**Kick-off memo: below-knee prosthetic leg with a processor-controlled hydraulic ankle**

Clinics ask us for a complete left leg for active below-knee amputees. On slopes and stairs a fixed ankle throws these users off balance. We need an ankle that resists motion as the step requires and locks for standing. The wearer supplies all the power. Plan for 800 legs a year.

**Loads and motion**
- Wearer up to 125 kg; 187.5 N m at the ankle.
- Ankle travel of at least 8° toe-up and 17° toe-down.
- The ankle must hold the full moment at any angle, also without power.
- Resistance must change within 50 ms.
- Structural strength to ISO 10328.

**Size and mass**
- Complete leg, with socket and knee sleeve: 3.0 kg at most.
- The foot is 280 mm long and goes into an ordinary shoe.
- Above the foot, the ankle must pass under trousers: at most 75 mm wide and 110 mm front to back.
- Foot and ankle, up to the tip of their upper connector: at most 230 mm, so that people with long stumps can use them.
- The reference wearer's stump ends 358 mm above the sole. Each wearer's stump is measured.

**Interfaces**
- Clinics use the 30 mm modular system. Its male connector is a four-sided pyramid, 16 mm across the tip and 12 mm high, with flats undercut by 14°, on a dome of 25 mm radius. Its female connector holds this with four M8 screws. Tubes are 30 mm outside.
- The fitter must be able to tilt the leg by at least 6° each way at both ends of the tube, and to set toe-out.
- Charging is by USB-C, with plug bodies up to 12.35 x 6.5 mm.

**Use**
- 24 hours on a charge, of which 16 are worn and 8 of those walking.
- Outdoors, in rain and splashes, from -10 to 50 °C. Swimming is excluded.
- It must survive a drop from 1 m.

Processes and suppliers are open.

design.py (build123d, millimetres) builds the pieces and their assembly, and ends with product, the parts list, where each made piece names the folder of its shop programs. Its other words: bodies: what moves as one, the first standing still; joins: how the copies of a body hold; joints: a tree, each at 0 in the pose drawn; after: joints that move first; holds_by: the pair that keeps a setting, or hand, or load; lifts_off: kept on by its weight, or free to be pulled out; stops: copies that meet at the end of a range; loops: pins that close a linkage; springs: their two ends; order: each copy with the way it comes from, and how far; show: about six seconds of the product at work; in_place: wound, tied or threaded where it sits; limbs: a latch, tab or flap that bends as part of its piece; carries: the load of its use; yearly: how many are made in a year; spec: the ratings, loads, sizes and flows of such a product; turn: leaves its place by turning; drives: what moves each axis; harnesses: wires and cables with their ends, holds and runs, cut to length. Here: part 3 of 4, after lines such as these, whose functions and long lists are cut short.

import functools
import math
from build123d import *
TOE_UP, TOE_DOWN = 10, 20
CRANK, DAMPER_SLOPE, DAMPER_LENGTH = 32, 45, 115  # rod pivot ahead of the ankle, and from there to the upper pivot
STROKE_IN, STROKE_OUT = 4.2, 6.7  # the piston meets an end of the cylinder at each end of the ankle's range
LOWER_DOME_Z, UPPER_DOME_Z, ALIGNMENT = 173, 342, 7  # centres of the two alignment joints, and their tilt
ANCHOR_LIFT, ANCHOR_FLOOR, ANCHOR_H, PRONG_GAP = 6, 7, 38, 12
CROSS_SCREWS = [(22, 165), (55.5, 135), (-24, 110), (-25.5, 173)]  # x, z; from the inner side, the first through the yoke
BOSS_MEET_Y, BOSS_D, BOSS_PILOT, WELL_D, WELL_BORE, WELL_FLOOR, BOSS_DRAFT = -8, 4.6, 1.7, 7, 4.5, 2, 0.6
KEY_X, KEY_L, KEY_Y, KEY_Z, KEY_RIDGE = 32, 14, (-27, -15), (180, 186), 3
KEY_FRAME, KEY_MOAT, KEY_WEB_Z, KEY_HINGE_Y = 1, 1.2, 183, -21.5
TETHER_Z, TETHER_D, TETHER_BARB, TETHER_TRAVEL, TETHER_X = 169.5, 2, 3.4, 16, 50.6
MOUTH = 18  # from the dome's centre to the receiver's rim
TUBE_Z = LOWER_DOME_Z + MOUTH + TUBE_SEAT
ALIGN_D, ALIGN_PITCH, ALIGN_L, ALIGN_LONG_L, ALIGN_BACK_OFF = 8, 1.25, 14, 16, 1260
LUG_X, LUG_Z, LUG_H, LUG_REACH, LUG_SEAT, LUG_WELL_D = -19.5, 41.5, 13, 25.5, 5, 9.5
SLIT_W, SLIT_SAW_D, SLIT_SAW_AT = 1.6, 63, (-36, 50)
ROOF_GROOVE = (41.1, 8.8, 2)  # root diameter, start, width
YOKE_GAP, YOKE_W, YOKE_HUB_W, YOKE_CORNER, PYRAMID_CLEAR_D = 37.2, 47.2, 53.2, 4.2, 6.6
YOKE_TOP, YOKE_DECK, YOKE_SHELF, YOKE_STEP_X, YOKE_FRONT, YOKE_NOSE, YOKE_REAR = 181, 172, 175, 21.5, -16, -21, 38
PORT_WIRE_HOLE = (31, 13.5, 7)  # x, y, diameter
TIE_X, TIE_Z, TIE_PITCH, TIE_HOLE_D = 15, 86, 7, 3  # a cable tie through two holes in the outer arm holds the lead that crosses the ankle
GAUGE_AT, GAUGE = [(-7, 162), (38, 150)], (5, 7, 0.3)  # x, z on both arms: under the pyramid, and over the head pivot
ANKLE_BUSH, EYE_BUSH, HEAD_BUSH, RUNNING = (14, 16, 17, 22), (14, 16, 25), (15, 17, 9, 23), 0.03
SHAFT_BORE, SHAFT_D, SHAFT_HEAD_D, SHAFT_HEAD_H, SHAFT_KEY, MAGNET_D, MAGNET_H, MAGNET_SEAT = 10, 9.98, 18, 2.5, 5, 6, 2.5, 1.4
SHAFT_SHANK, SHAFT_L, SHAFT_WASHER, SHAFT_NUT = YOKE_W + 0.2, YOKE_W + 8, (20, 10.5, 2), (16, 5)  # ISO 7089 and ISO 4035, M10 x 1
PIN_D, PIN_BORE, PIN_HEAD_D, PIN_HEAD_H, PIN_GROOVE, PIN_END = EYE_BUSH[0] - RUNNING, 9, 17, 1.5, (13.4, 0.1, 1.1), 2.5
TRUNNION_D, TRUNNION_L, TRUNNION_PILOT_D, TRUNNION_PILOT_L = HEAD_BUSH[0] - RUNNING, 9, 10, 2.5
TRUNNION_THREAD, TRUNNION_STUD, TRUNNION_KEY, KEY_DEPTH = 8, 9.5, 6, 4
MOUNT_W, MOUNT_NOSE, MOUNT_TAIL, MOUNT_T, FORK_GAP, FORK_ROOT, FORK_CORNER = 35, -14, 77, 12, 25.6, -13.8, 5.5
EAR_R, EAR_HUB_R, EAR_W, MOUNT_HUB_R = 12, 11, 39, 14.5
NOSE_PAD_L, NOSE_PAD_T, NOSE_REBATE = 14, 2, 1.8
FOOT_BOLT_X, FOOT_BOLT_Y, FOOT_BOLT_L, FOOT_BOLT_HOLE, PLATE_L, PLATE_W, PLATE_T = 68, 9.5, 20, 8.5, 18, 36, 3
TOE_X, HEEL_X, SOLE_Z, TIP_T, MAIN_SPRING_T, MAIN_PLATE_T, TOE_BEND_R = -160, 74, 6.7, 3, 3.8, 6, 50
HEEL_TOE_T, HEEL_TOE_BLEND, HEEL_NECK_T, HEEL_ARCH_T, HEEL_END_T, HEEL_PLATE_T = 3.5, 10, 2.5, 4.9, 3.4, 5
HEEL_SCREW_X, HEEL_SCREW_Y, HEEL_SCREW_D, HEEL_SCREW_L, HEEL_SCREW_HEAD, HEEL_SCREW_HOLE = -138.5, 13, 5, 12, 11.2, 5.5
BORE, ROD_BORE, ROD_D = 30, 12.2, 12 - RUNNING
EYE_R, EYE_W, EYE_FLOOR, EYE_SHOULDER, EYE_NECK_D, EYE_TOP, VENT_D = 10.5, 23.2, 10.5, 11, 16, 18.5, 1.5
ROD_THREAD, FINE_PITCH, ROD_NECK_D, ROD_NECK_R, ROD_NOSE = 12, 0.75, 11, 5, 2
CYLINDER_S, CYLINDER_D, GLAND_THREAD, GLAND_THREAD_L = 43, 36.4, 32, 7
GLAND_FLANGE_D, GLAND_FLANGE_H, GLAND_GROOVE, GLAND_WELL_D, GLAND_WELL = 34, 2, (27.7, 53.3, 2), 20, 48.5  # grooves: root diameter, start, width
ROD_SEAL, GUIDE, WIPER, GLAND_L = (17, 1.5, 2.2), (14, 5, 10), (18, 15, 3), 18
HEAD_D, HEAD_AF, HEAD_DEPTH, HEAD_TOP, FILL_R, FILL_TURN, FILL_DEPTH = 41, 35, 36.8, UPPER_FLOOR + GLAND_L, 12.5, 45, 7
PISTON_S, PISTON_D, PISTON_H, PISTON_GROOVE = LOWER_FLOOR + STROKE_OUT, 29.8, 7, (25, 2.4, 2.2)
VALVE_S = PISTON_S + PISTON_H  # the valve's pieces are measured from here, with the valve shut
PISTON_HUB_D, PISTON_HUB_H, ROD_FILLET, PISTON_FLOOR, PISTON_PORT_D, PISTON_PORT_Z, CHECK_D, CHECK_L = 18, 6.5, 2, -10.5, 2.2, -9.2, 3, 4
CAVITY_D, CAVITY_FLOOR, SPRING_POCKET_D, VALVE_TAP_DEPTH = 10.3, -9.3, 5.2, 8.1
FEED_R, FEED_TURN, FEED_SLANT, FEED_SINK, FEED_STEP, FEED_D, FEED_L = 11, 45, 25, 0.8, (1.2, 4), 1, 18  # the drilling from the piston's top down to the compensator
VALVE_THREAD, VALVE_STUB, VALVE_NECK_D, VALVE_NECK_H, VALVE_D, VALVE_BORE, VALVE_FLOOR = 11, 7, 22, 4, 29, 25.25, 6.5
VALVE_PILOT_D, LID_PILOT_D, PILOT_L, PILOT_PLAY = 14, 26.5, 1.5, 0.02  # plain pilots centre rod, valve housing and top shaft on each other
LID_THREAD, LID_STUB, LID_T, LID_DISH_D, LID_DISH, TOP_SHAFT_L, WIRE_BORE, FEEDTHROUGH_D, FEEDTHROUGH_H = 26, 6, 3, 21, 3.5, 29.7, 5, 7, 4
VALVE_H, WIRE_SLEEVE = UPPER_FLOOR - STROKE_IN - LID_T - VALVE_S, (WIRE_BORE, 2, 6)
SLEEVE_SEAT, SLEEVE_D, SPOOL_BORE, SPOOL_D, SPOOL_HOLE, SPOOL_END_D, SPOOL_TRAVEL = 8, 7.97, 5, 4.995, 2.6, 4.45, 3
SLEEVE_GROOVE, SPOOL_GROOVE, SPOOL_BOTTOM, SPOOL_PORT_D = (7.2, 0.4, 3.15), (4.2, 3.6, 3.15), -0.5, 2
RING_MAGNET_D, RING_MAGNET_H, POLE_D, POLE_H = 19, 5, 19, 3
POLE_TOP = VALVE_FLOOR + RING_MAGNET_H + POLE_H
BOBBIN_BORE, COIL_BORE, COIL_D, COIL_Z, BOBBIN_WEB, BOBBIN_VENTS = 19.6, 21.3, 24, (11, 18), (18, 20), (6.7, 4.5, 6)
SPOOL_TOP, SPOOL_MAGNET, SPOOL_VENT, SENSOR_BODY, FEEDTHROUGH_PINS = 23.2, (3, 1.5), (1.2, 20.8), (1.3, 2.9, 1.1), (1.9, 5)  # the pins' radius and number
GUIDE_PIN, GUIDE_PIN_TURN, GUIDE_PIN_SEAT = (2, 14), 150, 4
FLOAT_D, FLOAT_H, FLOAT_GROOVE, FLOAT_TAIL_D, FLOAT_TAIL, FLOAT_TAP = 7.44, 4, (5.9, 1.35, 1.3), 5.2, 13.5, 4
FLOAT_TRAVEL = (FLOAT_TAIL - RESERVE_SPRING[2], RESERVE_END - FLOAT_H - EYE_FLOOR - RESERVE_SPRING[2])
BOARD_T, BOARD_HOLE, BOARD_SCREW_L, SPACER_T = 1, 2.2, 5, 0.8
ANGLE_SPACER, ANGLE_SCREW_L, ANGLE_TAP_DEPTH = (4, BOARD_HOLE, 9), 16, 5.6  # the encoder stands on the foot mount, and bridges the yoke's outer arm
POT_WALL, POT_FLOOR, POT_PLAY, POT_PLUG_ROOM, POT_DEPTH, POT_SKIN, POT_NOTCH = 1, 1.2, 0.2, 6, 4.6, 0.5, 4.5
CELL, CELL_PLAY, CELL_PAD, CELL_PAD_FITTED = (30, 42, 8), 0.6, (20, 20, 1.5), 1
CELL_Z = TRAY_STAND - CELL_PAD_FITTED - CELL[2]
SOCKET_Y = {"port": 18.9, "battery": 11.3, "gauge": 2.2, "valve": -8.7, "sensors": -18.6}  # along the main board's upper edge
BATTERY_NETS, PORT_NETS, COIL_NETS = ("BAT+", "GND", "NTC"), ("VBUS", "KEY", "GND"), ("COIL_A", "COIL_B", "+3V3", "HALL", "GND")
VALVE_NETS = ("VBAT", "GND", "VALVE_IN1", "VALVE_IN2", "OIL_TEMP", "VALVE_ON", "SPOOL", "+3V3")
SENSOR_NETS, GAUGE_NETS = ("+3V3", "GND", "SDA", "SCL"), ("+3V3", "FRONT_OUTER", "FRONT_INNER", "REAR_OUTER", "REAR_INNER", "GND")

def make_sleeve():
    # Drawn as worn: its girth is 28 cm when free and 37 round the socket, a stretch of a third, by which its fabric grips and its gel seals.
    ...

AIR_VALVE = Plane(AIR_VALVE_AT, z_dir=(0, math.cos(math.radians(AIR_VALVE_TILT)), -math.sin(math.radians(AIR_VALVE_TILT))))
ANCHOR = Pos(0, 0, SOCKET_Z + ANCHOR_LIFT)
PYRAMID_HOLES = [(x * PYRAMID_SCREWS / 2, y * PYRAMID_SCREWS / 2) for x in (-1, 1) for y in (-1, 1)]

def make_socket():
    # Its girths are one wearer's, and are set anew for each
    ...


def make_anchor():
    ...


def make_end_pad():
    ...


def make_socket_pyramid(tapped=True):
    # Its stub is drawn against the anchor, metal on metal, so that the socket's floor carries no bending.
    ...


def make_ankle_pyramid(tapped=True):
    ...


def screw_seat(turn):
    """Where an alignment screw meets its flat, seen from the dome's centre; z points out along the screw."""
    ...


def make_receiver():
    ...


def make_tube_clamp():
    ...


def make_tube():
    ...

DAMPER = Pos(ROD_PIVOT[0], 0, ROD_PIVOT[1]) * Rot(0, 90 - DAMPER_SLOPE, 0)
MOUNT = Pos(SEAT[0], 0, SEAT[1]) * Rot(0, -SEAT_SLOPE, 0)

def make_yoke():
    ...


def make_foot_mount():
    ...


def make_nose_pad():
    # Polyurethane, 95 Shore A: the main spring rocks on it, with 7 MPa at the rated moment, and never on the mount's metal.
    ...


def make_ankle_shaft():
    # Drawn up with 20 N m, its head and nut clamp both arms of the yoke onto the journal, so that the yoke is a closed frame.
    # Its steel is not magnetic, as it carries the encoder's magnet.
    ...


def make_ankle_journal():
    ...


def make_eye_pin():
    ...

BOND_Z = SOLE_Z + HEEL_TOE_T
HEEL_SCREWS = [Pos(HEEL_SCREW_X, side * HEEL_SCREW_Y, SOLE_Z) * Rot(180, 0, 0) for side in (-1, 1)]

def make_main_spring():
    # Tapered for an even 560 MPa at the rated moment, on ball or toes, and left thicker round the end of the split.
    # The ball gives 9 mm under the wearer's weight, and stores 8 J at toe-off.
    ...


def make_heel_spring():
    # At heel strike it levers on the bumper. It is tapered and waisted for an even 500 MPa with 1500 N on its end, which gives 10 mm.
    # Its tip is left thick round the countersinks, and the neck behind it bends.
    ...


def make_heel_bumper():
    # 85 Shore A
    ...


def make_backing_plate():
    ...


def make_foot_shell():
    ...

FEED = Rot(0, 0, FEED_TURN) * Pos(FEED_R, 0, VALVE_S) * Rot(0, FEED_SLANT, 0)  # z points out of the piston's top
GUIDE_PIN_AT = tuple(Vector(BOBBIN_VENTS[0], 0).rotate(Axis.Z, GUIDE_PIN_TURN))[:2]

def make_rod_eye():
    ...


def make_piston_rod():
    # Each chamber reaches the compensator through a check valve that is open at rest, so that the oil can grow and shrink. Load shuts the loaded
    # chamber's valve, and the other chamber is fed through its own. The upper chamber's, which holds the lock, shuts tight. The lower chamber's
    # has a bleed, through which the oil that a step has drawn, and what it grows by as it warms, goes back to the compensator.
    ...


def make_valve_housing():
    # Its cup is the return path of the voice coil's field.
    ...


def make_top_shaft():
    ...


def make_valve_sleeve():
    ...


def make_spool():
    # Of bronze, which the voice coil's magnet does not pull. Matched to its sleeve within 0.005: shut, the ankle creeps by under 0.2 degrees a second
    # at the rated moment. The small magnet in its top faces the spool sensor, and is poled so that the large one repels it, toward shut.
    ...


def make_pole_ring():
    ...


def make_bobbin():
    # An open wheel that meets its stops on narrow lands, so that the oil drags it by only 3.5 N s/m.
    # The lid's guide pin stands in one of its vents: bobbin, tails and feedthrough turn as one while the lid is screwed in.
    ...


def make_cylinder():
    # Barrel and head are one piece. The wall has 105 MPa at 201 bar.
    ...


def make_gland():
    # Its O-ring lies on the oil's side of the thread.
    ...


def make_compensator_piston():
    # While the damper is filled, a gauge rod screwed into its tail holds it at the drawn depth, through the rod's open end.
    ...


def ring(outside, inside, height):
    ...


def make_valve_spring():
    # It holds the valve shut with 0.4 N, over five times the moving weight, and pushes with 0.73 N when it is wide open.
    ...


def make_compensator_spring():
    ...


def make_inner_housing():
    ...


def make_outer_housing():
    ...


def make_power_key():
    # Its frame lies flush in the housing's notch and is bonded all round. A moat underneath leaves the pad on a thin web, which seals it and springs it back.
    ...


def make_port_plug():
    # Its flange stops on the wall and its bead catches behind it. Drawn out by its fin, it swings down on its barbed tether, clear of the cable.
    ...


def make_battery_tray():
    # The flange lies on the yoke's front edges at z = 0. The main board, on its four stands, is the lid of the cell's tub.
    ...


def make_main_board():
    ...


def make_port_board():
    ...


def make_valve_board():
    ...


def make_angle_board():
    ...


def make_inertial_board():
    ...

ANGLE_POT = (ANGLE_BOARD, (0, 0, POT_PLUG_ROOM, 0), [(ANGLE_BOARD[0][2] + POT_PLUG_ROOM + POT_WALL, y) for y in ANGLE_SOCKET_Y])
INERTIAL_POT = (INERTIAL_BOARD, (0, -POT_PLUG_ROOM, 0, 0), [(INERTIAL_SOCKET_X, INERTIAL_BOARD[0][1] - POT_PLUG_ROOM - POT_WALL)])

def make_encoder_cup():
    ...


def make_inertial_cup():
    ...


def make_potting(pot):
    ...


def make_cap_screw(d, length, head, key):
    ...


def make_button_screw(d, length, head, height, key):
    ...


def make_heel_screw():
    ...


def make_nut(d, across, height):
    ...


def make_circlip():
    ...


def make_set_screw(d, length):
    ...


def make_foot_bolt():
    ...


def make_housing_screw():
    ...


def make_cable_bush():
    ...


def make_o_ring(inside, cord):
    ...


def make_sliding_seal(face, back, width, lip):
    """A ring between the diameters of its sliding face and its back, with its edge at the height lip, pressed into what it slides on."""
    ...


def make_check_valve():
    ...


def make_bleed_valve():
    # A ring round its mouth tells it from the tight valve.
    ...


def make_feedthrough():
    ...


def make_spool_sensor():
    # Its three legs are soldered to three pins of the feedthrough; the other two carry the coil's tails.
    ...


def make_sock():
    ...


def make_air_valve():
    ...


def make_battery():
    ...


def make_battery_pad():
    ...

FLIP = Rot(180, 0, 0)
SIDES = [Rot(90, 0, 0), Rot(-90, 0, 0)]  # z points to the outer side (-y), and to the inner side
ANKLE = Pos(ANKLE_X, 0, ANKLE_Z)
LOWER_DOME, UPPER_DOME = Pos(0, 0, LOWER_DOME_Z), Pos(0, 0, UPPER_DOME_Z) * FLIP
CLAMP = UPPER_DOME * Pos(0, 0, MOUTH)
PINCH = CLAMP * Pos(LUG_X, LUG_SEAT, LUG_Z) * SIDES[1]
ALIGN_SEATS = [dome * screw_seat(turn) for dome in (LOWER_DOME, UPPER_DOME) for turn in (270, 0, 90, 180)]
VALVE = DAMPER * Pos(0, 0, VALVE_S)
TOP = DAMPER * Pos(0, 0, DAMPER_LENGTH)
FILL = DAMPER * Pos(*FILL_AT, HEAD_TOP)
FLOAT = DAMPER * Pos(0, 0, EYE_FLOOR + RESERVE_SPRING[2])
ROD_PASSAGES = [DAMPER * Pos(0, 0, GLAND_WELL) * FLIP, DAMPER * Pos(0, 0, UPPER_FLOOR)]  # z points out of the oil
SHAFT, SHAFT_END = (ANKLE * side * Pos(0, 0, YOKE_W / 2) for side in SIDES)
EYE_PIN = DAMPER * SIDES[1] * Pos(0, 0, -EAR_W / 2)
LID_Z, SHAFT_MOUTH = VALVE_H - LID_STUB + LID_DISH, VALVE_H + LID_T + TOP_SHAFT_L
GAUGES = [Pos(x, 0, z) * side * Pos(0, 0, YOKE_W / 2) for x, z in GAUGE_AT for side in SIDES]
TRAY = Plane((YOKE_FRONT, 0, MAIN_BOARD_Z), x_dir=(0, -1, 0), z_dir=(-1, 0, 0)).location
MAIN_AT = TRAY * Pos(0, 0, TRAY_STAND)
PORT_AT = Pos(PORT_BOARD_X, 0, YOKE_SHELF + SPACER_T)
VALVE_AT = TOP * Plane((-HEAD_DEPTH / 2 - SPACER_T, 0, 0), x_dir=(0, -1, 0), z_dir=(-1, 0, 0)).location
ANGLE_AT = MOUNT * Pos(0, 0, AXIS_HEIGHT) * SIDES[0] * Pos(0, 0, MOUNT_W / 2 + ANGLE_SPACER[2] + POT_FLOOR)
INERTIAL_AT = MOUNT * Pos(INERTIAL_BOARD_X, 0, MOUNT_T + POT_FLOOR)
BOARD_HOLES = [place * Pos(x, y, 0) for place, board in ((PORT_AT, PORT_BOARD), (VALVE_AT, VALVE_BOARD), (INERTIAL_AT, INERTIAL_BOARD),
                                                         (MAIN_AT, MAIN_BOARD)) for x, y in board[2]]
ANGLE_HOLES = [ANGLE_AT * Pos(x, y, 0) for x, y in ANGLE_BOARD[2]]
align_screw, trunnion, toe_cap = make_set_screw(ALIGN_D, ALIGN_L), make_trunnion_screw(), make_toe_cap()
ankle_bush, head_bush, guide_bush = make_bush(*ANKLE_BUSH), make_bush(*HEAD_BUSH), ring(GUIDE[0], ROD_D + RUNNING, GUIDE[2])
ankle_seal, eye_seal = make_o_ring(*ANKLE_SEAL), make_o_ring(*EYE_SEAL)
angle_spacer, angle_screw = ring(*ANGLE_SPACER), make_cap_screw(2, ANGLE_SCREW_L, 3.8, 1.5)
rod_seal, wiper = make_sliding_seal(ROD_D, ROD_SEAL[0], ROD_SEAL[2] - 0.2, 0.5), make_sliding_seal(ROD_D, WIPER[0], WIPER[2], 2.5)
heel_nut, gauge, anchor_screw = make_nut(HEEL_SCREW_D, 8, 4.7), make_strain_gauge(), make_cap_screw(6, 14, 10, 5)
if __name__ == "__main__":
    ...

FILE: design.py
    board_screw, spacer, foot_bolt = make_cap_screw(2, BOARD_SCREW_L, 3.8, 1.5), ring(5, BOARD_HOLE, SPACER_T), make_foot_bolt()
    pyramid_screw, housing_screw, heel_screw = make_button_screw(6, 16, 10.5, 3.3, 4), make_housing_screw(), make_heel_screw()
    assembly = Compound(children=[
        make_foot_shell(),  # Foot shell-1
        make_sock(),  # Sock-1
        make_heel_spring(),  # Heel spring-1
        make_main_spring(),  # Main spring-1
        *[seat * heel_screw for seat in HEEL_SCREWS],  # Heel screw, thread lock
        *[seat * FLIP * Pos(0, 0, HEEL_TOE_T + TIP_T) * heel_nut for seat in HEEL_SCREWS],  # Heel nut
        make_heel_bumper(),  # Heel bumper-1
        *[place * toe_cap for place in (Pos(), Pos(0, 0, SOLE_Z + BOND_Z + TIP_T) * FLIP)],  # Toe cap
        MOUNT * Pos(FOOT_BOLT_X, 0, -MAIN_SPRING_T - PLATE_T) * make_backing_plate(),  # Backing plate-1
        *[MOUNT * Pos(FOOT_BOLT_X, side * FOOT_BOLT_Y, -MAIN_SPRING_T - PLATE_T) * FLIP * foot_bolt for side in (-1, 1)],  # Foot bolt, thread lock
        MOUNT * make_foot_mount(),  # Foot mount-1
        MOUNT * Pos(MOUNT_NOSE + NOSE_PAD_L / 2, 0, NOSE_REBATE - NOSE_PAD_T) * make_nose_pad(),  # Nose pad-1
        *[ANKLE * side * Pos(0, 0, MOUNT_W / 2) * ankle_bush for side in SIDES],  # Ankle bush
        *[ANKLE * side * Pos(0, 0, (MOUNT_W + YOKE_GAP) / 4) * ankle_seal for side in SIDES],  # Ankle seal
        ANKLE * SIDES[0] * make_ankle_journal(),  # Ankle journal-1
        SHAFT * make_ankle_shaft(),  # Ankle shaft-1
        SHAFT_END * ring(*SHAFT_WASHER),  # Shaft washer-1

        SHAFT_END * Pos(0, 0, SHAFT_WASHER[2]) * make_nut(SHAFT_BORE, *SHAFT_NUT),  # Shaft nut, thread lock-1
        SHAFT * Pos(0, 0, SHAFT_HEAD_H - MAGNET_SEAT) * ring(MAGNET_D, 0, MAGNET_H),  # Encoder magnet-1
        make_yoke(),  # Yoke-1
        *[TOP * side * Pos(0, 0, YOKE_GAP / 2) * FLIP * head_bush for side in SIDES],  # Head bush
        *[TOP * side * Pos(0, 0, HEAD_AF / 2) * trunnion for side in SIDES],  # Trunnion screw
        DAMPER * SIDES[0] * Pos(0, 0, -EYE_BUSH[2] / 2) * ring(EYE_BUSH[1], EYE_BUSH[0], EYE_BUSH[2]),  # Eye bush-1
        *[DAMPER * side * Pos(0, 0, (EYE_W + FORK_GAP) / 4) * eye_seal for side in SIDES],  # Eye seal
        EYE_PIN * make_eye_pin(),  # Eye pin-1
        EYE_PIN * Pos(0, 0, EAR_W + PIN_GROOVE[1] + 0.05) * make_circlip(),  # Circlip-1
        DAMPER * make_rod_eye(),  # Rod eye-1
        DAMPER * make_piston_rod(),  # Piston rod-1
        DAMPER * Pos(0, 0, EYE_FLOOR) * make_compensator_spring(),  # Compensator spring-1
        FLOAT * make_compensator_piston(),  # Compensator piston-1
        FLOAT * Pos(0, 0, FLOAT_H / 2) * make_o_ring(5.7, 1),  # Compensator seal-1
        VALVE * Pos(0, 0, PISTON_FLOOR - CHECK_L) * make_bleed_valve(),  # Bleed check valve-1
        DAMPER * FEED * Pos(0, 0, -FEED_SINK - CHECK_L) * make_check_valve(),  # Check valve-1
        DAMPER * Pos(0, 0, PISTON_S + PISTON_GROOVE[1] + 0.1) * make_sliding_seal(BORE, PISTON_GROOVE[0], PISTON_GROOVE[2] - 0.2, 1),  # Piston seal-1
        VALVE * Pos(0, 0, PISTON_FLOOR) * make_valve_spring(),  # Valve spring-1
        VALVE * make_valve_housing(),  # Valve housing-1
        VALVE * make_valve_sleeve(),  # Valve sleeve-1
        VALVE * Pos(0, 0, VALVE_FLOOR) * ring(RING_MAGNET_D, SLEEVE_SEAT, RING_MAGNET_H),  # Voice coil magnet-1
        VALVE * Pos(0, 0, POLE_TOP - POLE_H) * make_pole_ring(),  # Pole ring-1
        VALVE * make_spool(),  # Spool-1
        VALVE * Pos(0, 0, SPOOL_TOP - SPOOL_MAGNET[1]) * ring(SPOOL_MAGNET[0], 0, SPOOL_MAGNET[1]),  # Spool magnet-1
        VALVE * make_bobbin(),  # Bobbin-1
        VALVE * Pos(0, 0, COIL_Z[0]) * ring(COIL_D, COIL_BORE, COIL_Z[1] - COIL_Z[0]),  # Voice coil-1
        VALVE * Pos(0, 0, VALVE_H) * make_top_shaft(),  # Top shaft-1
        VALVE * Pos(0, 0, LID_Z) * make_feedthrough(),  # Feedthrough-1
        VALVE * Pos(0, 0, LID_Z - SENSOR_BODY[2]) * make_spool_sensor(),  # Spool sensor-1
        VALVE * Pos(*GUIDE_PIN_AT, LID_Z + GUIDE_PIN_SEAT - GUIDE_PIN[1]) * ring(GUIDE_PIN[0], 0, GUIDE_PIN[1]),  # Guide pin-1
        VALVE * Pos(0, 0, SHAFT_MOUTH - WIRE_SLEEVE[2]) * ring(*WIRE_SLEEVE),  # Wire sleeve-1
        DAMPER * make_cylinder(),  # Cylinder-1
        DAMPER * make_gland(),  # Gland-1
        DAMPER * Pos(0, 0, GLAND_GROOVE[1] + GLAND_GROOVE[2] / 2) * make_o_ring(27.5, 1.5),  # Gland seal-1
        *[end * Pos(0, 0, ROD_SEAL[1] + 0.2) * rod_seal for end in ROD_PASSAGES],  # Rod seal
        *[end * Pos(0, 0, GUIDE[1]) * guide_bush for end in ROD_PASSAGES],  # Guide bush
        *[end * Pos(0, 0, WIPER[1]) * wiper for end in ROD_PASSAGES],  # Wiper
        FILL * ring(5.7, 3.1, 0.5),  # Fill seal-1
        FILL * Pos(0, 0, 0.5) * make_button_screw(3, 6, 5.7, 1.65, 2),  # Fill screw-1
        LOWER_DOME * make_ankle_pyramid(),  # Ankle pyramid-1
        LOWER_DOME * Pos(0, 0, ROOF_GROOVE[1] + ROOF_GROOVE[2] / 2) * make_o_ring(41, 1.5),  # Roof seal-1
        *[place * gauge for place in GAUGES],  # Strain gauge
        *[Pos(x, y, YOKE_DECK) * FLIP * pyramid_screw for x, y in PYRAMID_HOLES],  # Pyramid screw, thread lock
        Pos(*PORT_WIRE_HOLE[:2], YOKE_SHELF) * make_cable_bush(),  # Cable bush-1
        TRAY * make_battery_tray(),  # Battery tray-1
        TRAY * Pos(0, 0, CELL_Z) * make_battery(),  # Battery-1
        MAIN_AT * Pos(0, 0, -CELL_PAD[2]) * make_battery_pad(),  # Foam pad-1
        MAIN_AT * make_main_board(),  # Main board-1
        PORT_AT * make_port_board(),  # Port board-1
        VALVE_AT * make_valve_board(),  # Valve board-1
        ANGLE_AT * make_angle_board(),  # Angle encoder board-1
        INERTIAL_AT * make_inertial_board(),  # Inertial board-1
        ANGLE_AT * make_encoder_cup(),  # Encoder cup-1
        ANGLE_AT * make_potting(ANGLE_POT),  # Encoder potting-1
        INERTIAL_AT * make_inertial_cup(),  # Inertial cup-1
        INERTIAL_AT * make_potting(INERTIAL_POT),  # Inertial potting-1
        *[at * Pos(0, 0, -SPACER_T) * spacer for at in BOARD_HOLES[:4]],  # Board spacer
        *[at * Pos(0, 0, BOARD_T) * board_screw for at in BOARD_HOLES],  # Board screw
        *[at * Pos(0, 0, -POT_FLOOR - ANGLE_SPACER[2]) * angle_spacer for at in ANGLE_HOLES],  # Encoder spacer
        *[at * Pos(0, 0, BOARD_T) * angle_screw for at in ANGLE_HOLES],  # Encoder screw, nylon patch
        make_outer_housing(),  # Outer housing-1
        make_inner_housing(),  # Inner housing-1
        *[Pos(x, BOSS_MEET_Y + WELL_FLOOR, z) * SIDES[1] * housing_screw for x, z in CROSS_SCREWS],  # Housing screw
        make_power_key(),  # Power key-1
        make_port_plug(),  # Port plug-1
        LOWER_DOME * Pos(0, 0, MOUTH) * make_receiver(),  # Receiver-1
        Pos(0, 0, TUBE_Z) * make_tube(),  # Tube-1
        CLAMP * make_tube_clamp(),  # Tube clamp-1
        PINCH * ring(9, 5.3, 1),  # Pinch washer-1
        PINCH * Pos(0, 0, 1) * make_cap_screw(5, 14, 8.5, 4),  # Pinch bolt-1
        *[seat * Pos(0, 0, ALIGN_L) * align_screw for seat in ALIGN_SEATS[:4]],  # Lower alignment screw
        *[seat * Pos(0, 0, ALIGN_L) * align_screw for seat in ALIGN_SEATS[4:7]],  # Upper alignment screw
        ALIGN_SEATS[7] * Pos(0, 0, ALIGN_LONG_L) * make_set_screw(ALIGN_D, ALIGN_LONG_L),  # Long alignment screw-1
        UPPER_DOME * make_socket_pyramid(),  # Socket pyramid-1
        ANCHOR * make_anchor(),  # Anchor-1
        *[ANCHOR * Pos(x, y, ANCHOR_FLOOR) * anchor_screw for x, y in PYRAMID_HOLES],  # Anchor screw, thread lock
        ANCHOR * make_end_pad(),  # End pad-1
        make_socket(),  # Socket-1
        AIR_VALVE.location * make_air_valve(),  # Air valve-1
        make_sleeve(),  # Sleeve-1
    ])


# ================================================================ wiring
def point(place, x=0.0, y=0.0, z=0.0):
    return [round(v, 3) for v in (place * Pos(x, y, z)).position]


def way(place, x=0, y=0, z=1):
    return [round(v, 5) for v in ((place * Pos(x, y, z)).position - place.position).normalized()]


def socket_on(board, reference):
    return {"board": f"{board} board-1", "ref": reference}


def soldered(copy, at, out):
    return {"on": copy, "by": "solder", "at": at, "out": out}


def leads(copy, at, out, pitch):
    return {"on": copy, "by": "lead", "at": at, "out": out, "row": [0, 1, 0], "pitch": pitch}


def taped(copy, at, along):
    return {"by": "tape", "on": copy, "at": at, "along": along}


def glued(copy, at, along):
    return {"by": "glue", "on": copy, "at": at, "along": along}


def potted(copy, place, notch, *out):
    """Wires are sealed into a notch of their cup."""
    return glued(copy, point(place, *notch, BOARD_T + 1.5), way(place, *out))


def harness(name, after, start, run, end, nets, size, amps, cover=None, **holds):
    """Pin to pin; the supply's wires carry the amps."""
    signals = iter(("white", "yellow", "green", "blue", "violet", "orange"))
    colours = ["black" if net == "GND" else "brown" if net == "COIL_B" else "red" if k == 0 else next(signals) for k, net in enumerate(nets)]
    wires = [[net, f"a.{pin}", f"b.{pin}", f"{size} {colour}", amps if colour in ("red", "black", "brown") else 0.005]
             for pin, (net, colour) in enumerate(zip(nets, colours), 1)]
    via = ["a", *run, "b"]
    return {"name": name, "after": after, "ends": {"a": start, "b": end}, "holds": holds, "runs": [{"via": via, "cover": cover} if cover else via], "wires": wires}


WEB_Z, WIRE_WAY_Z, ARM_FACE = BOBBIN_WEB[1], YOKE_DECK - 5, -YOKE_W / 2 - 1
GAUGE_ENDS, ARMS = [net.lower() for net in GAUGE_NETS[1:5]], {"outer": -1, "inner": 1}
# The outer arm's gauges are fed the other way round, so that each makes a full bridge with its twin on the inner arm.
GAUGE_FEEDS = {"+3V3": ("red", ["a.1", "front_inner.1", "rear_inner.1", "rear_outer.3", "front_outer.3"]),
               "GND": ("black", ["a.6", "front_outer.1", "rear_outer.1", "rear_inner.3", "front_inner.3"])}

# Rails
#   VBUS  5 V, 0.3 A, from the USB-C socket through a 0.5 A fuse and the Port harness to the charger
#   VBAT  3.7 V, 0.35 A, and 0.45 A for 15 ms, from the protected cell through the Battery harness and a 0.75 A fuse
#   +3V3  20 mA for the sensors, from a regulator that the controller switches off with the power key, and while the leg lies still
#   +3V3_MCU  3 mA for the controller, always on
#   Walking, the coil takes 0.27 W on average. A day of 16 hours' wear, eight of them walking, takes 0.98 Ah. Switched off: 0.1 mA.
# Loads and inputs
#   voice coil      bridge on the valve board; Valve, Coil and Coil tail harnesses
#   oil thermistor  on the valve board, to an analogue input; Valve harness
#   spool sensor    to an analogue input; Coil and Valve harnesses
#   strain gauges   two full bridges on the main board's 24-bit converter; Gauge harness. Each adds both arms, so that side force and side moment cancel.
#                   Front: 120 microstrain for the wearer's weight and 85 for the rated moment; rear: 5 and 590. A matrix that is measured on each
#                   ankle parts load from moment, and the zero is taken anew in each swing.
#   angle encoder   I2C; Sensors harness
#   inertial unit   the same bus; Foot harness
#   power key       a short press locks or frees the ankle for standing, a long one switches on or off; Port harness. Such a leg has no stop button.
HARNESSES = [
    harness("Battery", "Main board-1", leads("Battery-1", point(TRAY, -SOCKET_Y["battery"], CELL[1] / 2, CELL_Z + 1), [0, 0, 1], 1.25),
            [22, [YOKE_FRONT + 1, SOCKET_Y["battery"], WIRE_WAY_Z + 1]], socket_on("Main", "J1"), BATTERY_NETS, "AWG30 silicone", 0.35),
    harness("Port", "Main board-1", socket_on("Port", "J2"), [81, [*PORT_WIRE_HOLE[:2], YOKE_SHELF - 1], [29, 14, 161], [18, 15, 158], [-12, 16.5, WIRE_WAY_Z]],
            socket_on("Main", "J2"), PORT_NETS, "AWG30 silicone", 0.3),
    {"name": "Gauge", "after": "Main board-1",
     "ends": {"a": socket_on("Main", "J5"),
              **{end: {**soldered(f"Strain gauge-{n}", point(place, side, 0, 0.7), way(place, side, 0, 0.1)), "row": [0, 0, 1], "pitch": 1.5}
                 for n, (end, place, side) in enumerate(zip(GAUGE_ENDS, GAUGES, (1, 1, -1, -1)), 1)}},
     "holds": {"fork": {"at": [-1, 3, 159], "along": [1, 0, -1]}, **{arm: {"at": [7, 19 * y, 154.5], "along": [0, y, 0]} for arm, y in ARMS.items()},
               **{f"{arm} strut": taped("Yoke-1", [24, -ARM_FACE * y, GAUGE_AT[1][1] + 1], [1, 0, 0]) for arm, y in ARMS.items()}},
     "runs": [["a", 38, [-12, SOCKET_Y["gauge"], WIRE_WAY_Z], "fork"],
              *(run for (arm, y), length in zip(ARMS.items(), (26, 20))
                for run in (["fork", length, arm, 18, [3, 24.8 * y, 158], f"front_{arm}"], [arm, 22, [11, 24.5 * y, 153], f"{arm} strut", 13, f"rear_{arm}"]))],
     "wires": [*([end.upper(), f"a.{pin}", f"{end}.2", f"AWG32 silicone {colour}", 0.005]
                 for pin, (end, colour) in enumerate(zip(GAUGE_ENDS, ("white", "yellow", "green", "blue")), 2)),
               *([net, a, b, f"AWG32 silicone {colour}", 0.007] for net, (colour, pads) in GAUGE_FEEDS.items() for a, b in zip(pads, pads[1:]))]},
    harness("Valve", "Main board-1", socket_on("Main", "J3"), [28, "deck", 40, [10, -9, 163], "board", 22], socket_on("Valve", "J1"), VALVE_NETS, "AWG32 flex", 0.3,
            deck=taped("Yoke-1", [-1, -9.5, YOKE_DECK - 1.2], [1, 0, 0]), board=glued("Valve board-1", point(VALVE_AT, 9, -1.5, BOARD_T + 1.5), way(VALVE_AT, 0, -1, 0))),
    harness("Coil", "Valve board-1", {**socket_on("Valve", "J2"), "fitted_in_place": True}, [16, "head", 40, point(TOP, -12, 0, 23), "mouth", 28],
            leads("Feedthrough-1", point(VALVE, z=LID_Z + FEEDTHROUGH_H + 1.5), way(VALVE), 0.9), COIL_NETS, "AWG32 flex", 0.3,
            head=glued("Cylinder-1", point(DAMPER, -13, -10, HEAD_TOP + 1), way(DAMPER, 1, -1, 0)),
            mouth={"by": "Wire sleeve-1", "at": point(VALVE, z=SHAFT_MOUTH - WIRE_SLEEVE[2] / 2), "along": way(VALVE)}),
    *[harness(f"Coil tail {net[-1]}", "@coil and spool", soldered("Bobbin-1", point(VALVE, 8.5 * side, 0, WEB_Z + 0.4), way(VALVE, 0, side, 0.2)),
              [19, point(VALVE, 5 * side, 7 * side, WEB_Z + 1.5), point(VALVE, 0, 7 * side, LID_Z - 2)],
              soldered("Feedthrough-1", point(VALVE * Rot(0, 0, side * 360 / FEEDTHROUGH_PINS[1]), FEEDTHROUGH_PINS[0], 0, LID_Z - 1), way(VALVE, 0, side, 0)),
              [net], "AWG34 flex", 0.3) for net, side in zip(COIL_NETS, (-1, 1))],
    harness("Sensors", "Main board-1", socket_on("Main", "J4"),
            [75, [-14, -15.5, WIRE_WAY_Z], [-3, -15, 158], [1, -21, 148], "upper", 36, "lower", 60, [27, -25, 72], [42, -27, 68], "cup", 4],
            socket_on("Angle encoder", "J1"), SENSOR_NETS, "AWG32 flex", 0.015, "braid", upper=taped("Yoke-1", [19, ARM_FACE, 120], [0, 0, -1]),
            lower={"tie": "Yoke-1", "at": [TIE_X, ARM_FACE, TIE_Z], "along": [0, 0, -1]}, cup=potted("Encoder cup-1", ANGLE_AT, ANGLE_POT[2][0], 1, 0, 0)),
    harness("Foot", "Angle encoder board-1", {**socket_on("Angle encoder", "J2"), "keyed": "both sockets carry the same bus"}, [4, "encoder", 23, "inertial", 4],
            socket_on("Inertial", "J1"), SENSOR_NETS, "AWG32 flex", 0.005, encoder=potted("Encoder cup-1", ANGLE_AT, ANGLE_POT[2][1], 1, 0, 0),
            inertial=potted("Inertial cup-1", INERTIAL_AT, INERTIAL_POT[2][0], 0, 1, 0)),
]


# ================================================================ product
def made(name, material, finish, **more):
    return {name: {"folder": name.lower().replace(" ", "_"), "material": material, "finish": finish, **more}}


def bought(name, what, material=None, finish=None, grams=None, **more):
    return {name: {k: v for k, v in (("bought", what), ("material", material), ("finish", finish), ("grams", grams), *more.items()) if v}}


def thread(male, d, pitch, start, end):
    spot = lambda p: list(p) if isinstance(p, (tuple, list)) else [0, 0, p]
    return {"male": male, "d": d, "pitch": pitch, "from": spot(start), "to": spot(end)}


def copies(name, *numbers):
    return [f"{name}-{n}" for n in numbers]


def ones(*names):
    return [f"{name}-1" for name in names]


def put(names, source=None, travel=0):
    step = {"put": [names] if isinstance(names, str) else names}
    return {**step, "from": source, "travel": travel} if source else step


def board_steps(name, place, *screws, cup=None):
    return [put(cup or copies("Board spacer", *screws), way(place), 10), put(name, way(place), 10), put(copies("Board screw", *screws), way(place), 10)]


# Pieces of 420 that are not hardened right through here come from bar that is bought hardened and tempered to 33 HRC
ALLOY, HARD, SPRING_STEEL, BLACK, STEEL = "aluminium 7075-T6", "stainless steel 420", "stainless spring steel 301", "#15161a anodised", "stainless steel"
LINED, WOVEN, URETHANE = "mild steel strip with sintered bronze and PTFE lining", "stainless steel 316 strip with woven PTFE lining", "TPU"
ABOVE, BELOW, OUTER, INNER, FRONT, REAR = [0, 0, 1], [0, 0, -1], [0, -1, 0], [0, 1, 0], [-1, 0, 0], [1, 0, 0]
HEADWARD, EYEWARD, UNDER_SEAT = way(DAMPER), way(DAMPER, 0, 0, -1), way(MOUNT, 0, 0, -1)
ALIGN_SCREWS = copies("Lower alignment screw", 1, 2, 3, 4) + copies("Upper alignment screw", 1, 2, 3) + ["Long alignment screw-1"]
ALIGN_NAMES = [f"{level} {side} screw" for level, sides in (("lower", ("outer", "rear", "inner", "front")), ("upper", ("inner", "rear", "outer", "front")))
               for side in sides]
RECEIVER_THREADS = [thread(False, ALIGN_D, ALIGN_PITCH, *(point(Pos(0, 0, -MOUTH) * screw_seat(turn), z=z) for z in (ALIGN_L, 5))) for turn in range(0, 360, 90)]
TILT = [-ALIGNMENT, ALIGNMENT]
OIL_LOCK = ["Piston seal-1", "Cylinder-1"]  # it is the oil on both sides of this seal that holds, with the valve shut, and not its friction

product = {
    "name": "Below-knee prosthetic leg with a processor-controlled hydraulic ankle",
    "yearly": 800,
    "pieces": {
        **made("Socket", "PETG", "#10141d paint"),
        **made("Anchor", ALLOY, "aluminium"),
        **made("End pad", "foam", "grey foam"),
        **made("Socket pyramid", HARD, STEEL),
        **made("Tube clamp", ALLOY, BLACK, threads=RECEIVER_THREADS + [thread(False, 5, 0.8, (LUG_X, -SLIT_W / 2, LUG_Z), (LUG_X, -9, LUG_Z))]),
        **made("Tube", ALLOY, "aluminium"),
        **made("Receiver", ALLOY, BLACK, threads=RECEIVER_THREADS),
        **made("Ankle pyramid", HARD, "blackened steel"),
        **made("Yoke", ALLOY, BLACK),
        **made("Foot mount", ALLOY, BLACK),
        **made("Nose pad", "rubber", "black rubber"),
        **made("Ankle shaft", "stainless steel 316", STEEL, threads=[thread(True, SHAFT_BORE, 1, -SHAFT_L, -SHAFT_SHANK)]),
        **made("Ankle journal", HARD, STEEL),
        **made("Eye pin", HARD, STEEL),
        **made("Trunnion screw", HARD, STEEL, threads=[thread(True, TRUNNION_THREAD, 1, -TRUNNION_STUD, -TRUNNION_PILOT_L)]),
        **made("Main spring", SPRING_STEEL, STEEL),
        **made("Heel spring", SPRING_STEEL, STEEL),
        **made("Heel bumper", "rubber NR", "black rubber"),
        **made("Backing plate", "stainless steel 304", STEEL),
        **made("Toe cap", "rubber EPDM", "black rubber"),
        **made("Foot shell", "rubber", "#dc9f79 plastic"),
        **made("Rod eye", HARD, "blackened steel", threads=[thread(False, ROD_THREAD, FINE_PITCH, EYE_TOP, EYE_FLOOR + 1.2)]),
        **made("Piston rod", HARD, "blackened steel", threads=[thread(True, ROD_THREAD, FINE_PITCH, EYE_FLOOR + ROD_NOSE, EYE_TOP),
                                                               thread(False, VALVE_THREAD, FINE_PITCH, VALVE_S - PILOT_L, VALVE_S - VALVE_TAP_DEPTH)]),
        **made("Valve housing", HARD, STEEL, threads=[thread(True, VALVE_THREAD, FINE_PITCH, -VALVE_STUB, -PILOT_L),
                                                      thread(False, LID_THREAD, FINE_PITCH, VALVE_H - PILOT_L, VALVE_H - LID_STUB)]),
        **made("Top shaft", HARD, STEEL, threads=[thread(True, LID_THREAD, FINE_PITCH, -LID_STUB, -PILOT_L)]),
        **made("Valve sleeve", "stainless steel 316", STEEL),  # not magnetic, as it passes through the magnet; its bore is carburised
        **made("Spool", "phosphor bronze", "bronze"),
        **made("Pole ring", "stainless steel 430", STEEL),
        **made("Bobbin", "phenolic laminate", "brown plastic"),
        **made("Valve spring", "stainless steel 304", STEEL),
        **made("Cylinder", ALLOY, BLACK, threads=[thread(False, GLAND_THREAD, 1, CYLINDER_S, CYLINDER_S + GLAND_THREAD_L),
                                                  *(thread(False, TRUNNION_THREAD, 1, (0, s * HEAD_AF / 2, DAMPER_LENGTH), (0, s * GUIDE[0] / 2, DAMPER_LENGTH)) for s in (-1, 1))]),
        **made("Gland", ALLOY, BLACK, threads=[thread(True, GLAND_THREAD, 1, CYLINDER_S + GLAND_THREAD_L, CYLINDER_S)]),
        **made("Compensator piston", "brass C360", "brass"),
        **made("Compensator spring", "stainless steel 304", STEEL),
        **made("Outer housing", "PC-ABS", "#111216 plastic"),
        **made("Inner housing", "PC-ABS", "#111216 plastic"),
        **made("Power key", "rubber EPDM", "black rubber"),
        **made("Port plug", "silicone", "black rubber"),
        **made("Battery tray", "PC-ABS V0", "dark grey plastic"),
        **made("Encoder cup", "PC-ABS", "black plastic"),
        **made("Inertial cup", "PC-ABS", "black plastic"),
        # The housing is a bell that is sealed at roof, seam, key and port, and drains below. Its three boards are lacquered, and their plugs sealed with silicone.
        **{name: entry for board in ("Main", "Port", "Valve") for name, entry in made(f"{board} board", "FR4", "green plastic").items()},
        **{name: entry for board in ("Angle encoder", "Inertial") for name, entry in made(f"{board} board", "FR4", "black plastic").items()},
        **bought("Lower alignment screw", f"ISO4026 M8x{ALIGN_L}", finish="blackened steel"),
        **bought("Upper alignment screw", f"ISO4026 M8x{ALIGN_L}", finish="zinc steel"),
        **bought("Long alignment screw", f"ISO4026 M8x{ALIGN_LONG_L}", finish="zinc steel"),
        **bought("Pinch bolt", "ISO4762 M5x14", finish="blackened steel"),
        **bought("Pinch washer", "small washer ISO 7092 M5, 5.3 x 9 x 1", "stainless steel 304", "blackened steel", 0.3),
        **bought("Pyramid screw, thread lock", "ISO7380 M6x16"),
        **bought("Anchor screw, thread lock", "ISO4762 M6x14"),  # sealant under their heads keeps the socket airtight
        **bought("Foot bolt, thread lock", f"ISO4017 M8x{FOOT_BOLT_L}"),
        **bought("Heel screw, thread lock", f"ISO10642 M{HEEL_SCREW_D}x{HEEL_SCREW_L}"),
        **bought("Heel nut", f"ISO4032 M{HEEL_SCREW_D}"),
        **bought("Shaft nut, thread lock", f"ISO4035 M{SHAFT_BORE}x1"),
        **bought("Shaft washer", f"ISO7089 M{SHAFT_BORE}"),
        **bought("Circlip", "shaft circlip DIN 471 14 x 1, groove 13.4 x 1.1", "stainless spring steel 301", STEEL, 0.6, flexible=True),
        **bought("Fill screw", "ISO7380 M3x6"),
        **bought("Fill seal", "flat sealing ring 3.1 x 5.7 x 0.5, soft aluminium", "aluminium 1050-H14", "aluminium", 0.03),
        **bought("Board screw", f"ISO4762 M2x{BOARD_SCREW_L}"),  # with a nylon locking patch
        **bought("Board spacer", "nylon washer M2, 2.2 x 5 x 0.8", "PA6", "white plastic", 0.02),
        **bought("Encoder screw, nylon patch", f"ISO4762 M2x{ANGLE_SCREW_L}"),  # liquid thread lock would crack the cup
        **bought("Encoder spacer", "aluminium round spacer M2 x 9, plain, outside 4", "aluminium 6061-T6", "aluminium", 0.2),
        **bought("Guide pin", "ISO2338 2x14", "stainless steel 316"),  # not magnetic
        **bought("Cable bush", "flanged nylon cable bush for a 7 mm hole", "PA6", "black plastic", 0.05),
        **bought("Housing screw", "TAPPING 2.2x9.5"),
        **bought("Ankle bush", "flanged fabric-lined bush 14 x 16 x 17, flange 22", WOVEN, STEEL, 6),
        **bought("Eye bush", "wrapped fabric-lined bush 14 x 16 x 25", WOVEN, STEEL, 7.2),
        **bought("Head bush", "flanged fabric-lined bush 15 x 17 x 9, flange 23", WOVEN, STEEL, 3.9),
        **bought("Guide bush", "wrapped composite bush 12 x 14 x 10", LINED, "tin-plated steel", 3.1),
        # Rod and piston seals are drawn in one with the O-rings that press them
        **bought("Rod seal", "hydraulic step seal 12 x 17 x 2.2, ISO 7425-2, 400 bar", URETHANE, "blue", 0.3),
        **bought("Piston seal", "hydraulic piston glide ring 30 x 25 x 2.2, 400 bar", URETHANE, "blue", 0.5),
        **bought("Wiper", "double-lip press-in rod wiper 12 x 18 x 3", URETHANE, "black rubber", 0.5),
        **bought("Gland seal", "ORING 27.5x1.5", "rubber NBR"),  # 90 Shore A
        **bought("Compensator seal", "ORING 5.7x1", "rubber NBR"),
        **bought("Ankle seal", "ORING 22x1.3", "rubber NBR"),
        **bought("Eye seal", "ORING 16x1.5", "rubber NBR"),
        **bought("Roof seal", "ORING 41x1.5", "rubber EPDM"),
        **bought("Wire sleeve", "silicone tube 2 x 5, 6 long", "silicone", "black rubber", 0.1),
        **bought("Check valve", "press-in check valve 3 x 4, normally open, shuts at 0.1 bar, 280 bar", "stainless steel 304", STEEL, 0.2),
        **bought("Bleed check valve", "press-in check valve 3 x 4, normally open, shuts at 0.1 bar, self-resetting by a notched seat that bleeds 0.2 cm3/min at 10 bar, 280 bar",
                 "stainless steel 304", STEEL, 0.2),
        **bought("Voice coil magnet", "ring magnet 19 x 8 x 5, magnetised along, neodymium N48", "neodymium", "nickel", 8.7),
        **bought("Voice coil", "self-bonded voice coil 24 x 21.3 x 7, 193 turns, 8 ohm, 3.7 V 1.7 W peak", "copper", "copper", 3.8),
        **bought("Feedthrough", "glass-sealed feedthrough, 5 pins, 7 x 4, 350 bar", "stainless steel 304", "nickel", 0.9),
        **bought("Spool magnet", "MAGNET 3x1.5"),
        **bought("Spool sensor", "linear Hall sensor DRV5055A4, SOT-23, 3.3 V", "epoxy", "black plastic", 0.01),
        **bought("Encoder magnet", "disc magnet 6 x 2.5, magnetised across, neodymium", "neodymium", "nickel", 0.5),
        **bought("Strain gauge", "encapsulated foil strain gauge, half bridge at 0 and 90 degrees, 1000 ohm, 5 x 7", "polyimide", "orange plastic", 0.02),
        **bought("Encoder potting", "polyurethane potting gel", "polyurethane resin", "black plastic", 3),
        **bought("Inertial potting", "polyurethane potting gel", "polyurethane resin", "black plastic", 3),
        **bought("Battery", "lithium pouch cell 803040, 3.7 V, 1 Ah, 8 x 30 x 42, with protection board and thermistor", "cell in aluminium foil", "aluminium", 20),
        **bought("Foam pad", "self-adhesive soft foam pad 20 x 20 x 1.5", "foam", "black foam", 0.1),
        **bought("Sock", "knitted foot sock, size 28, polyethylene fibre", "fabric", "black fabric", 12),

        **bought("Sleeve", "prosthetic knee sleeve, large, for girths of 28 to 43 cm: 3 mm gel in sewn, knitted nylon", "silicone gel in fabric", "#333135 fabric", 330),
        **bought("Air valve", "one-way socket expulsion valve, 10 mm", "ABS", "black plastic", 2),
    },
    "bodies": {
        "foot": [],
        "shank": ones("Yoke", "Ankle pyramid", "Roof seal", "Battery tray", "Battery", "Foam pad", "Main board", "Port board", "Ankle journal", "Ankle shaft", "Shaft washer",
                      "Shaft nut, thread lock", "Encoder magnet", "Outer housing", "Inner housing", "Power key", "Cable bush") + copies("Strain gauge", 1, 2, 3, 4)
        + copies("Head bush", 1, 2) + copies("Housing screw", 1, 2, 3, 4) + copies("Pyramid screw, thread lock", 1, 2, 3, 4) + copies("Board spacer", 1, 2)
        + copies("Board screw", 1, 2, 7, 8, 9, 10),
        "rod": ones("Rod eye", "Piston rod", "Eye bush", "Compensator spring", "Piston seal", "Valve spring", "Valve housing", "Valve sleeve", "Voice coil magnet",
                    "Pole ring", "Top shaft", "Feedthrough", "Spool sensor", "Guide pin", "Wire sleeve", "Check valve", "Bleed check valve") + copies("Eye seal", 1, 2),
        "cylinder": ones("Cylinder", "Gland", "Gland seal", "Fill seal", "Fill screw", "Valve board") + copies("Rod seal", 1, 2) + copies("Guide bush", 1, 2)
        + copies("Wiper", 1, 2) + copies("Trunnion screw", 1, 2) + copies("Board spacer", 3, 4) + copies("Board screw", 3, 4),
        "compensator": ones("Compensator piston", "Compensator seal"), "plug": ["Port plug-1"],
        "spool": ones("Spool", "Spool magnet", "Bobbin", "Voice coil"),
        "pylon": ones("Receiver", "Tube"),
        "clamp": ones("Tube clamp", "Pinch washer"), "pinch bolt": ["Pinch bolt-1"],
        "socket": ones("Socket pyramid", "Anchor", "End pad", "Socket", "Air valve", "Sleeve") + copies("Anchor screw, thread lock", 1, 2, 3, 4),
        **{name: [screw] for name, screw in zip(ALIGN_NAMES, ALIGN_SCREWS)},
    },
    "joins": [
        *[[f"{a}-1", f"{b}-1", "glue"] for a, b in (
            ("Tube", "Receiver"), ("Anchor", "Socket"), ("End pad", "Anchor"), ("Air valve", "Socket"), ("Heel bumper", "Main spring"), ("Eye pin", "Foot mount"),
            ("Encoder magnet", "Ankle shaft"), ("Foam pad", "Main board"), ("Valve sleeve", "Valve housing"), ("Voice coil magnet", "Valve housing"),
            ("Pole ring", "Valve sleeve"), ("Bobbin", "Spool"), ("Voice coil", "Bobbin"), ("Feedthrough", "Top shaft"), ("Wire sleeve", "Top shaft"),
            ("Power key", "Outer housing"), ("Cable bush", "Yoke"), ("Encoder potting", "Encoder cup"), ("Inertial potting", "Inertial cup"),
            ("Nose pad", "Foot mount"), ("Spool magnet", "Spool"))],
        *[[copy, "Yoke-1", "glue"] for copy in copies("Strain gauge", 1, 2, 3, 4)], *[[copy, "Main spring-1", "glue"] for copy in copies("Toe cap", 1, 2)],
        ["Spool sensor-1", "Feedthrough-1", "solder"],
        # Wrapped bushes are sold oversize for an H7 bore, and are drawn as pressed in
        *[[bush, seat, "press"] for name, seat in (("Ankle bush", "Foot mount-1"), ("Head bush", "Yoke-1")) for bush in copies(name, 1, 2)],
        ["Eye bush-1", "Rod eye-1", "press"], ["Guide pin-1", "Top shaft-1", "press"],
        *[[f"{name}-{n}", seat, "press"] for name in ("Guide bush", "Wiper") for n, seat in enumerate(ones("Gland", "Cylinder"), 1)],
        *[[copy, "Piston rod-1", "press"] for copy in ones("Check valve", "Bleed check valve")],
        ["Sleeve-1", "Socket-1", "press"],  # rolled on, it grips by its stretch
        ["Foot shell-1", "Heel spring-1", "snap"],  # with the sock between them
    ],
    "joints": [
        {"name": "ankle", "type": "hinge", "on": "foot", "moves": "shank", "at": point(ANKLE), "axis": OUTER, "range": [-TOE_DOWN, TOE_UP], "holds_by": OIL_LOCK},
        {"name": "rod pivot", "type": "hinge", "on": "foot", "moves": "rod", "at": point(DAMPER), "axis": OUTER},
        {"name": "damper", "type": "slide", "on": "rod", "moves": "cylinder", "at": point(VALVE), "axis": HEADWARD, "range": [-STROKE_IN - 0.03, STROKE_OUT + 0.03],
         "holds_by": OIL_LOCK},
        {"name": "compensator", "type": "slide", "on": "rod", "moves": "compensator", "at": point(FLOAT), "axis": HEADWARD, "range": list(FLOAT_TRAVEL),
         "holds_by": "load"},
        {"name": "plug", "type": "turn-slide", "on": "shank", "moves": "plug", "at": [TETHER_X, 0, TETHER_Z], "axis": REAR,
         "range": {"slide": [0, TETHER_TRAVEL], "turn": [-180, 180]}, "after": {"plug.slide": TETHER_TRAVEL}, "holds_by": ["Port plug-1", "Outer housing-1"]},
        {"name": "valve", "type": "slide", "on": "rod", "moves": "spool", "at": point(VALVE), "axis": EYEWARD, "range": [0, SPOOL_TRAVEL]},
        # Only with its four screws backed off does a receiver swivel on its dome or lift off. Tilted, it is held by the screws of one side run further in,
        # by up to 3.6, for which the fitter takes longer ones; all four are drawn up with 15 N m and thread lock
        {"name": "lower alignment", "type": "ball", "on": "shank", "moves": "pylon", "at": point(LOWER_DOME), "axis": ABOVE, "range": TILT,
         "after": dict.fromkeys(ALIGN_NAMES[:4], ALIGN_BACK_OFF), "holds_by": [ALIGN_SCREWS[0], "Ankle pyramid-1"], "lifts_off": True},
        {"name": "toe-out", "type": "hinge", "on": "pylon", "moves": "clamp", "at": point(CLAMP, z=LUG_Z), "axis": ABOVE, "after": {"pinch bolt": 180},
         "holds_by": ["Tube clamp-1", "Tube-1"]},
        {"name": "pinch bolt", "type": "screw", "on": "clamp", "moves": "pinch bolt", "at": point(PINCH), "axis": way(PINCH), "pitch": 0.8, "range": [0, 180]},
        {"name": "upper alignment", "type": "ball", "on": "clamp", "moves": "socket", "at": point(UPPER_DOME), "axis": ABOVE, "range": TILT,
         "after": dict.fromkeys(ALIGN_NAMES[4:], ALIGN_BACK_OFF), "holds_by": [ALIGN_SCREWS[4], "Socket pyramid-1"], "lifts_off": True},
        *[{"name": name, "type": "screw", "on": "pylon" if k < 4 else "clamp", "moves": name, "at": point(seat, z=ALIGN_L / 2), "axis": way(seat),
           "pitch": ALIGN_PITCH, "range": [0, ALIGN_BACK_OFF]} for k, (name, seat) in enumerate(zip(ALIGN_NAMES, ALIGN_SEATS))],
    ],
    "loops": [{"between": ["cylinder", "shank"], "at": point(TOP), "axis": OUTER}],
    "stops": [
        {"joint": "ankle", "at": TOE_UP, "between": ["Top shaft-1", "Cylinder-1"]}, {"joint": "ankle", "at": -TOE_DOWN, "between": ["Piston rod-1", "Gland-1"]},
        {"joint": "damper", "at": -STROKE_IN, "between": ["Top shaft-1", "Cylinder-1"]}, {"joint": "damper", "at": STROKE_OUT, "between": ["Piston rod-1", "Gland-1"]},
        {"joint": "valve", "at": 0, "between": ["Bobbin-1", "Top shaft-1"]}, {"joint": "valve", "at": SPOOL_TRAVEL, "between": ["Bobbin-1", "Valve sleeve-1"]},
        *[{"joint": "compensator", "at": at, "between": ones("Compensator piston", stop)} for at, stop in zip(FLOAT_TRAVEL, ("Rod eye", "Piston rod"))],
        *[{"joint": "plug.slide", "at": at, "between": ones("Port plug", "Inner housing")} for at in (0, TETHER_TRAVEL)],
    ],
    "limbs": [{"name": "power key", "of": "Power key-1", "at": [KEY_X, KEY_HINGE_Y, KEY_WEB_Z + 1.5], "axis": FRONT, "range": [0, 8],
               "box": [[KEY_X - (KEY_L + KEY_MOAT) / 2, KEY_HINGE_Y, YOKE_SHELF], [KEY_X + (KEY_L + KEY_MOAT) / 2, KEY_Y[1] + KEY_MOAT / 2, KEY_Z[1] + KEY_RIDGE]]}],
    "springs": [{"copy": "Valve spring-1", "from": ["rod", point(VALVE, z=PISTON_FLOOR)], "to": ["spool", point(VALVE, z=SPOOL_BOTTOM)]},
                {"copy": "Compensator spring-1", "from": ["rod", point(DAMPER, z=EYE_FLOOR)], "to": ["compensator", point(FLOAT)]}],
    # The wearer moves the ankle. The only drive is the voice coil, which the oil cools: 4 N/A, 0.3 A without end, 0.43 A at the cell's voltage.
    # The controller holds the opening by the spool sensor, 2000 times a second, against the spring and the oil jet, which both pull it shut: 220 mA in
    # roll-over (0.7 open, 60 N m), 330 for the 0.1 s of heel strike (1.2 open, 40 N m), 185 wide open, and 190 rms over a stride. Its stroke takes 15 ms.
    # Without current the spring shuts the valve, and the ankle is locked where it stands, up to the rated moment: that is also its lock for standing.
    "drives": [{"joint": "valve", "by": ["Voice coil magnet-1", "Voice coil-1"], "rated": 1.2, "peak": 1.7, "speed": 200}],
    "harnesses": HARNESSES,
    "order": [
        {"group": "coil and spool", "steps": [put("Bobbin-1"), put("Voice coil-1", EYEWARD, 15), put("Spool-1", EYEWARD, 20), put("Spool magnet-1", HEADWARD, 6)]},
        {"group": "valve lid", "steps": [put("Top shaft-1"), put("Feedthrough-1", EYEWARD, 12), put("Wire sleeve-1", HEADWARD, 10), put("Spool sensor-1", EYEWARD, 6),
                                         put("Guide pin-1", EYEWARD, 10), put("@coil and spool", EYEWARD, 15)]},
        {"group": "floating piston", "steps": [put("Compensator piston-1"), put("Compensator seal-1", HEADWARD, 6)]},
        {"group": "valve", "steps": [put("Valve housing-1"), put("Valve sleeve-1", EYEWARD, 28), put("Voice coil magnet-1", HEADWARD, 25),
                                     put("Pole ring-1", HEADWARD, 25), put("@valve lid", HEADWARD, 35)]},
        {"group": "gland", "steps": [put("Gland-1"), put("Rod seal-1", HEADWARD, 15), put("Guide bush-1", EYEWARD, 16), put("Wiper-1", EYEWARD, 6),
                                     put("Gland seal-1", HEADWARD, 6)]},
        {"group": "barrel", "steps": [put("Cylinder-1"), put("Rod seal-2", HEADWARD, 20), put("Guide bush-2", HEADWARD, 16), put("Wiper-2", HEADWARD, 6)]},
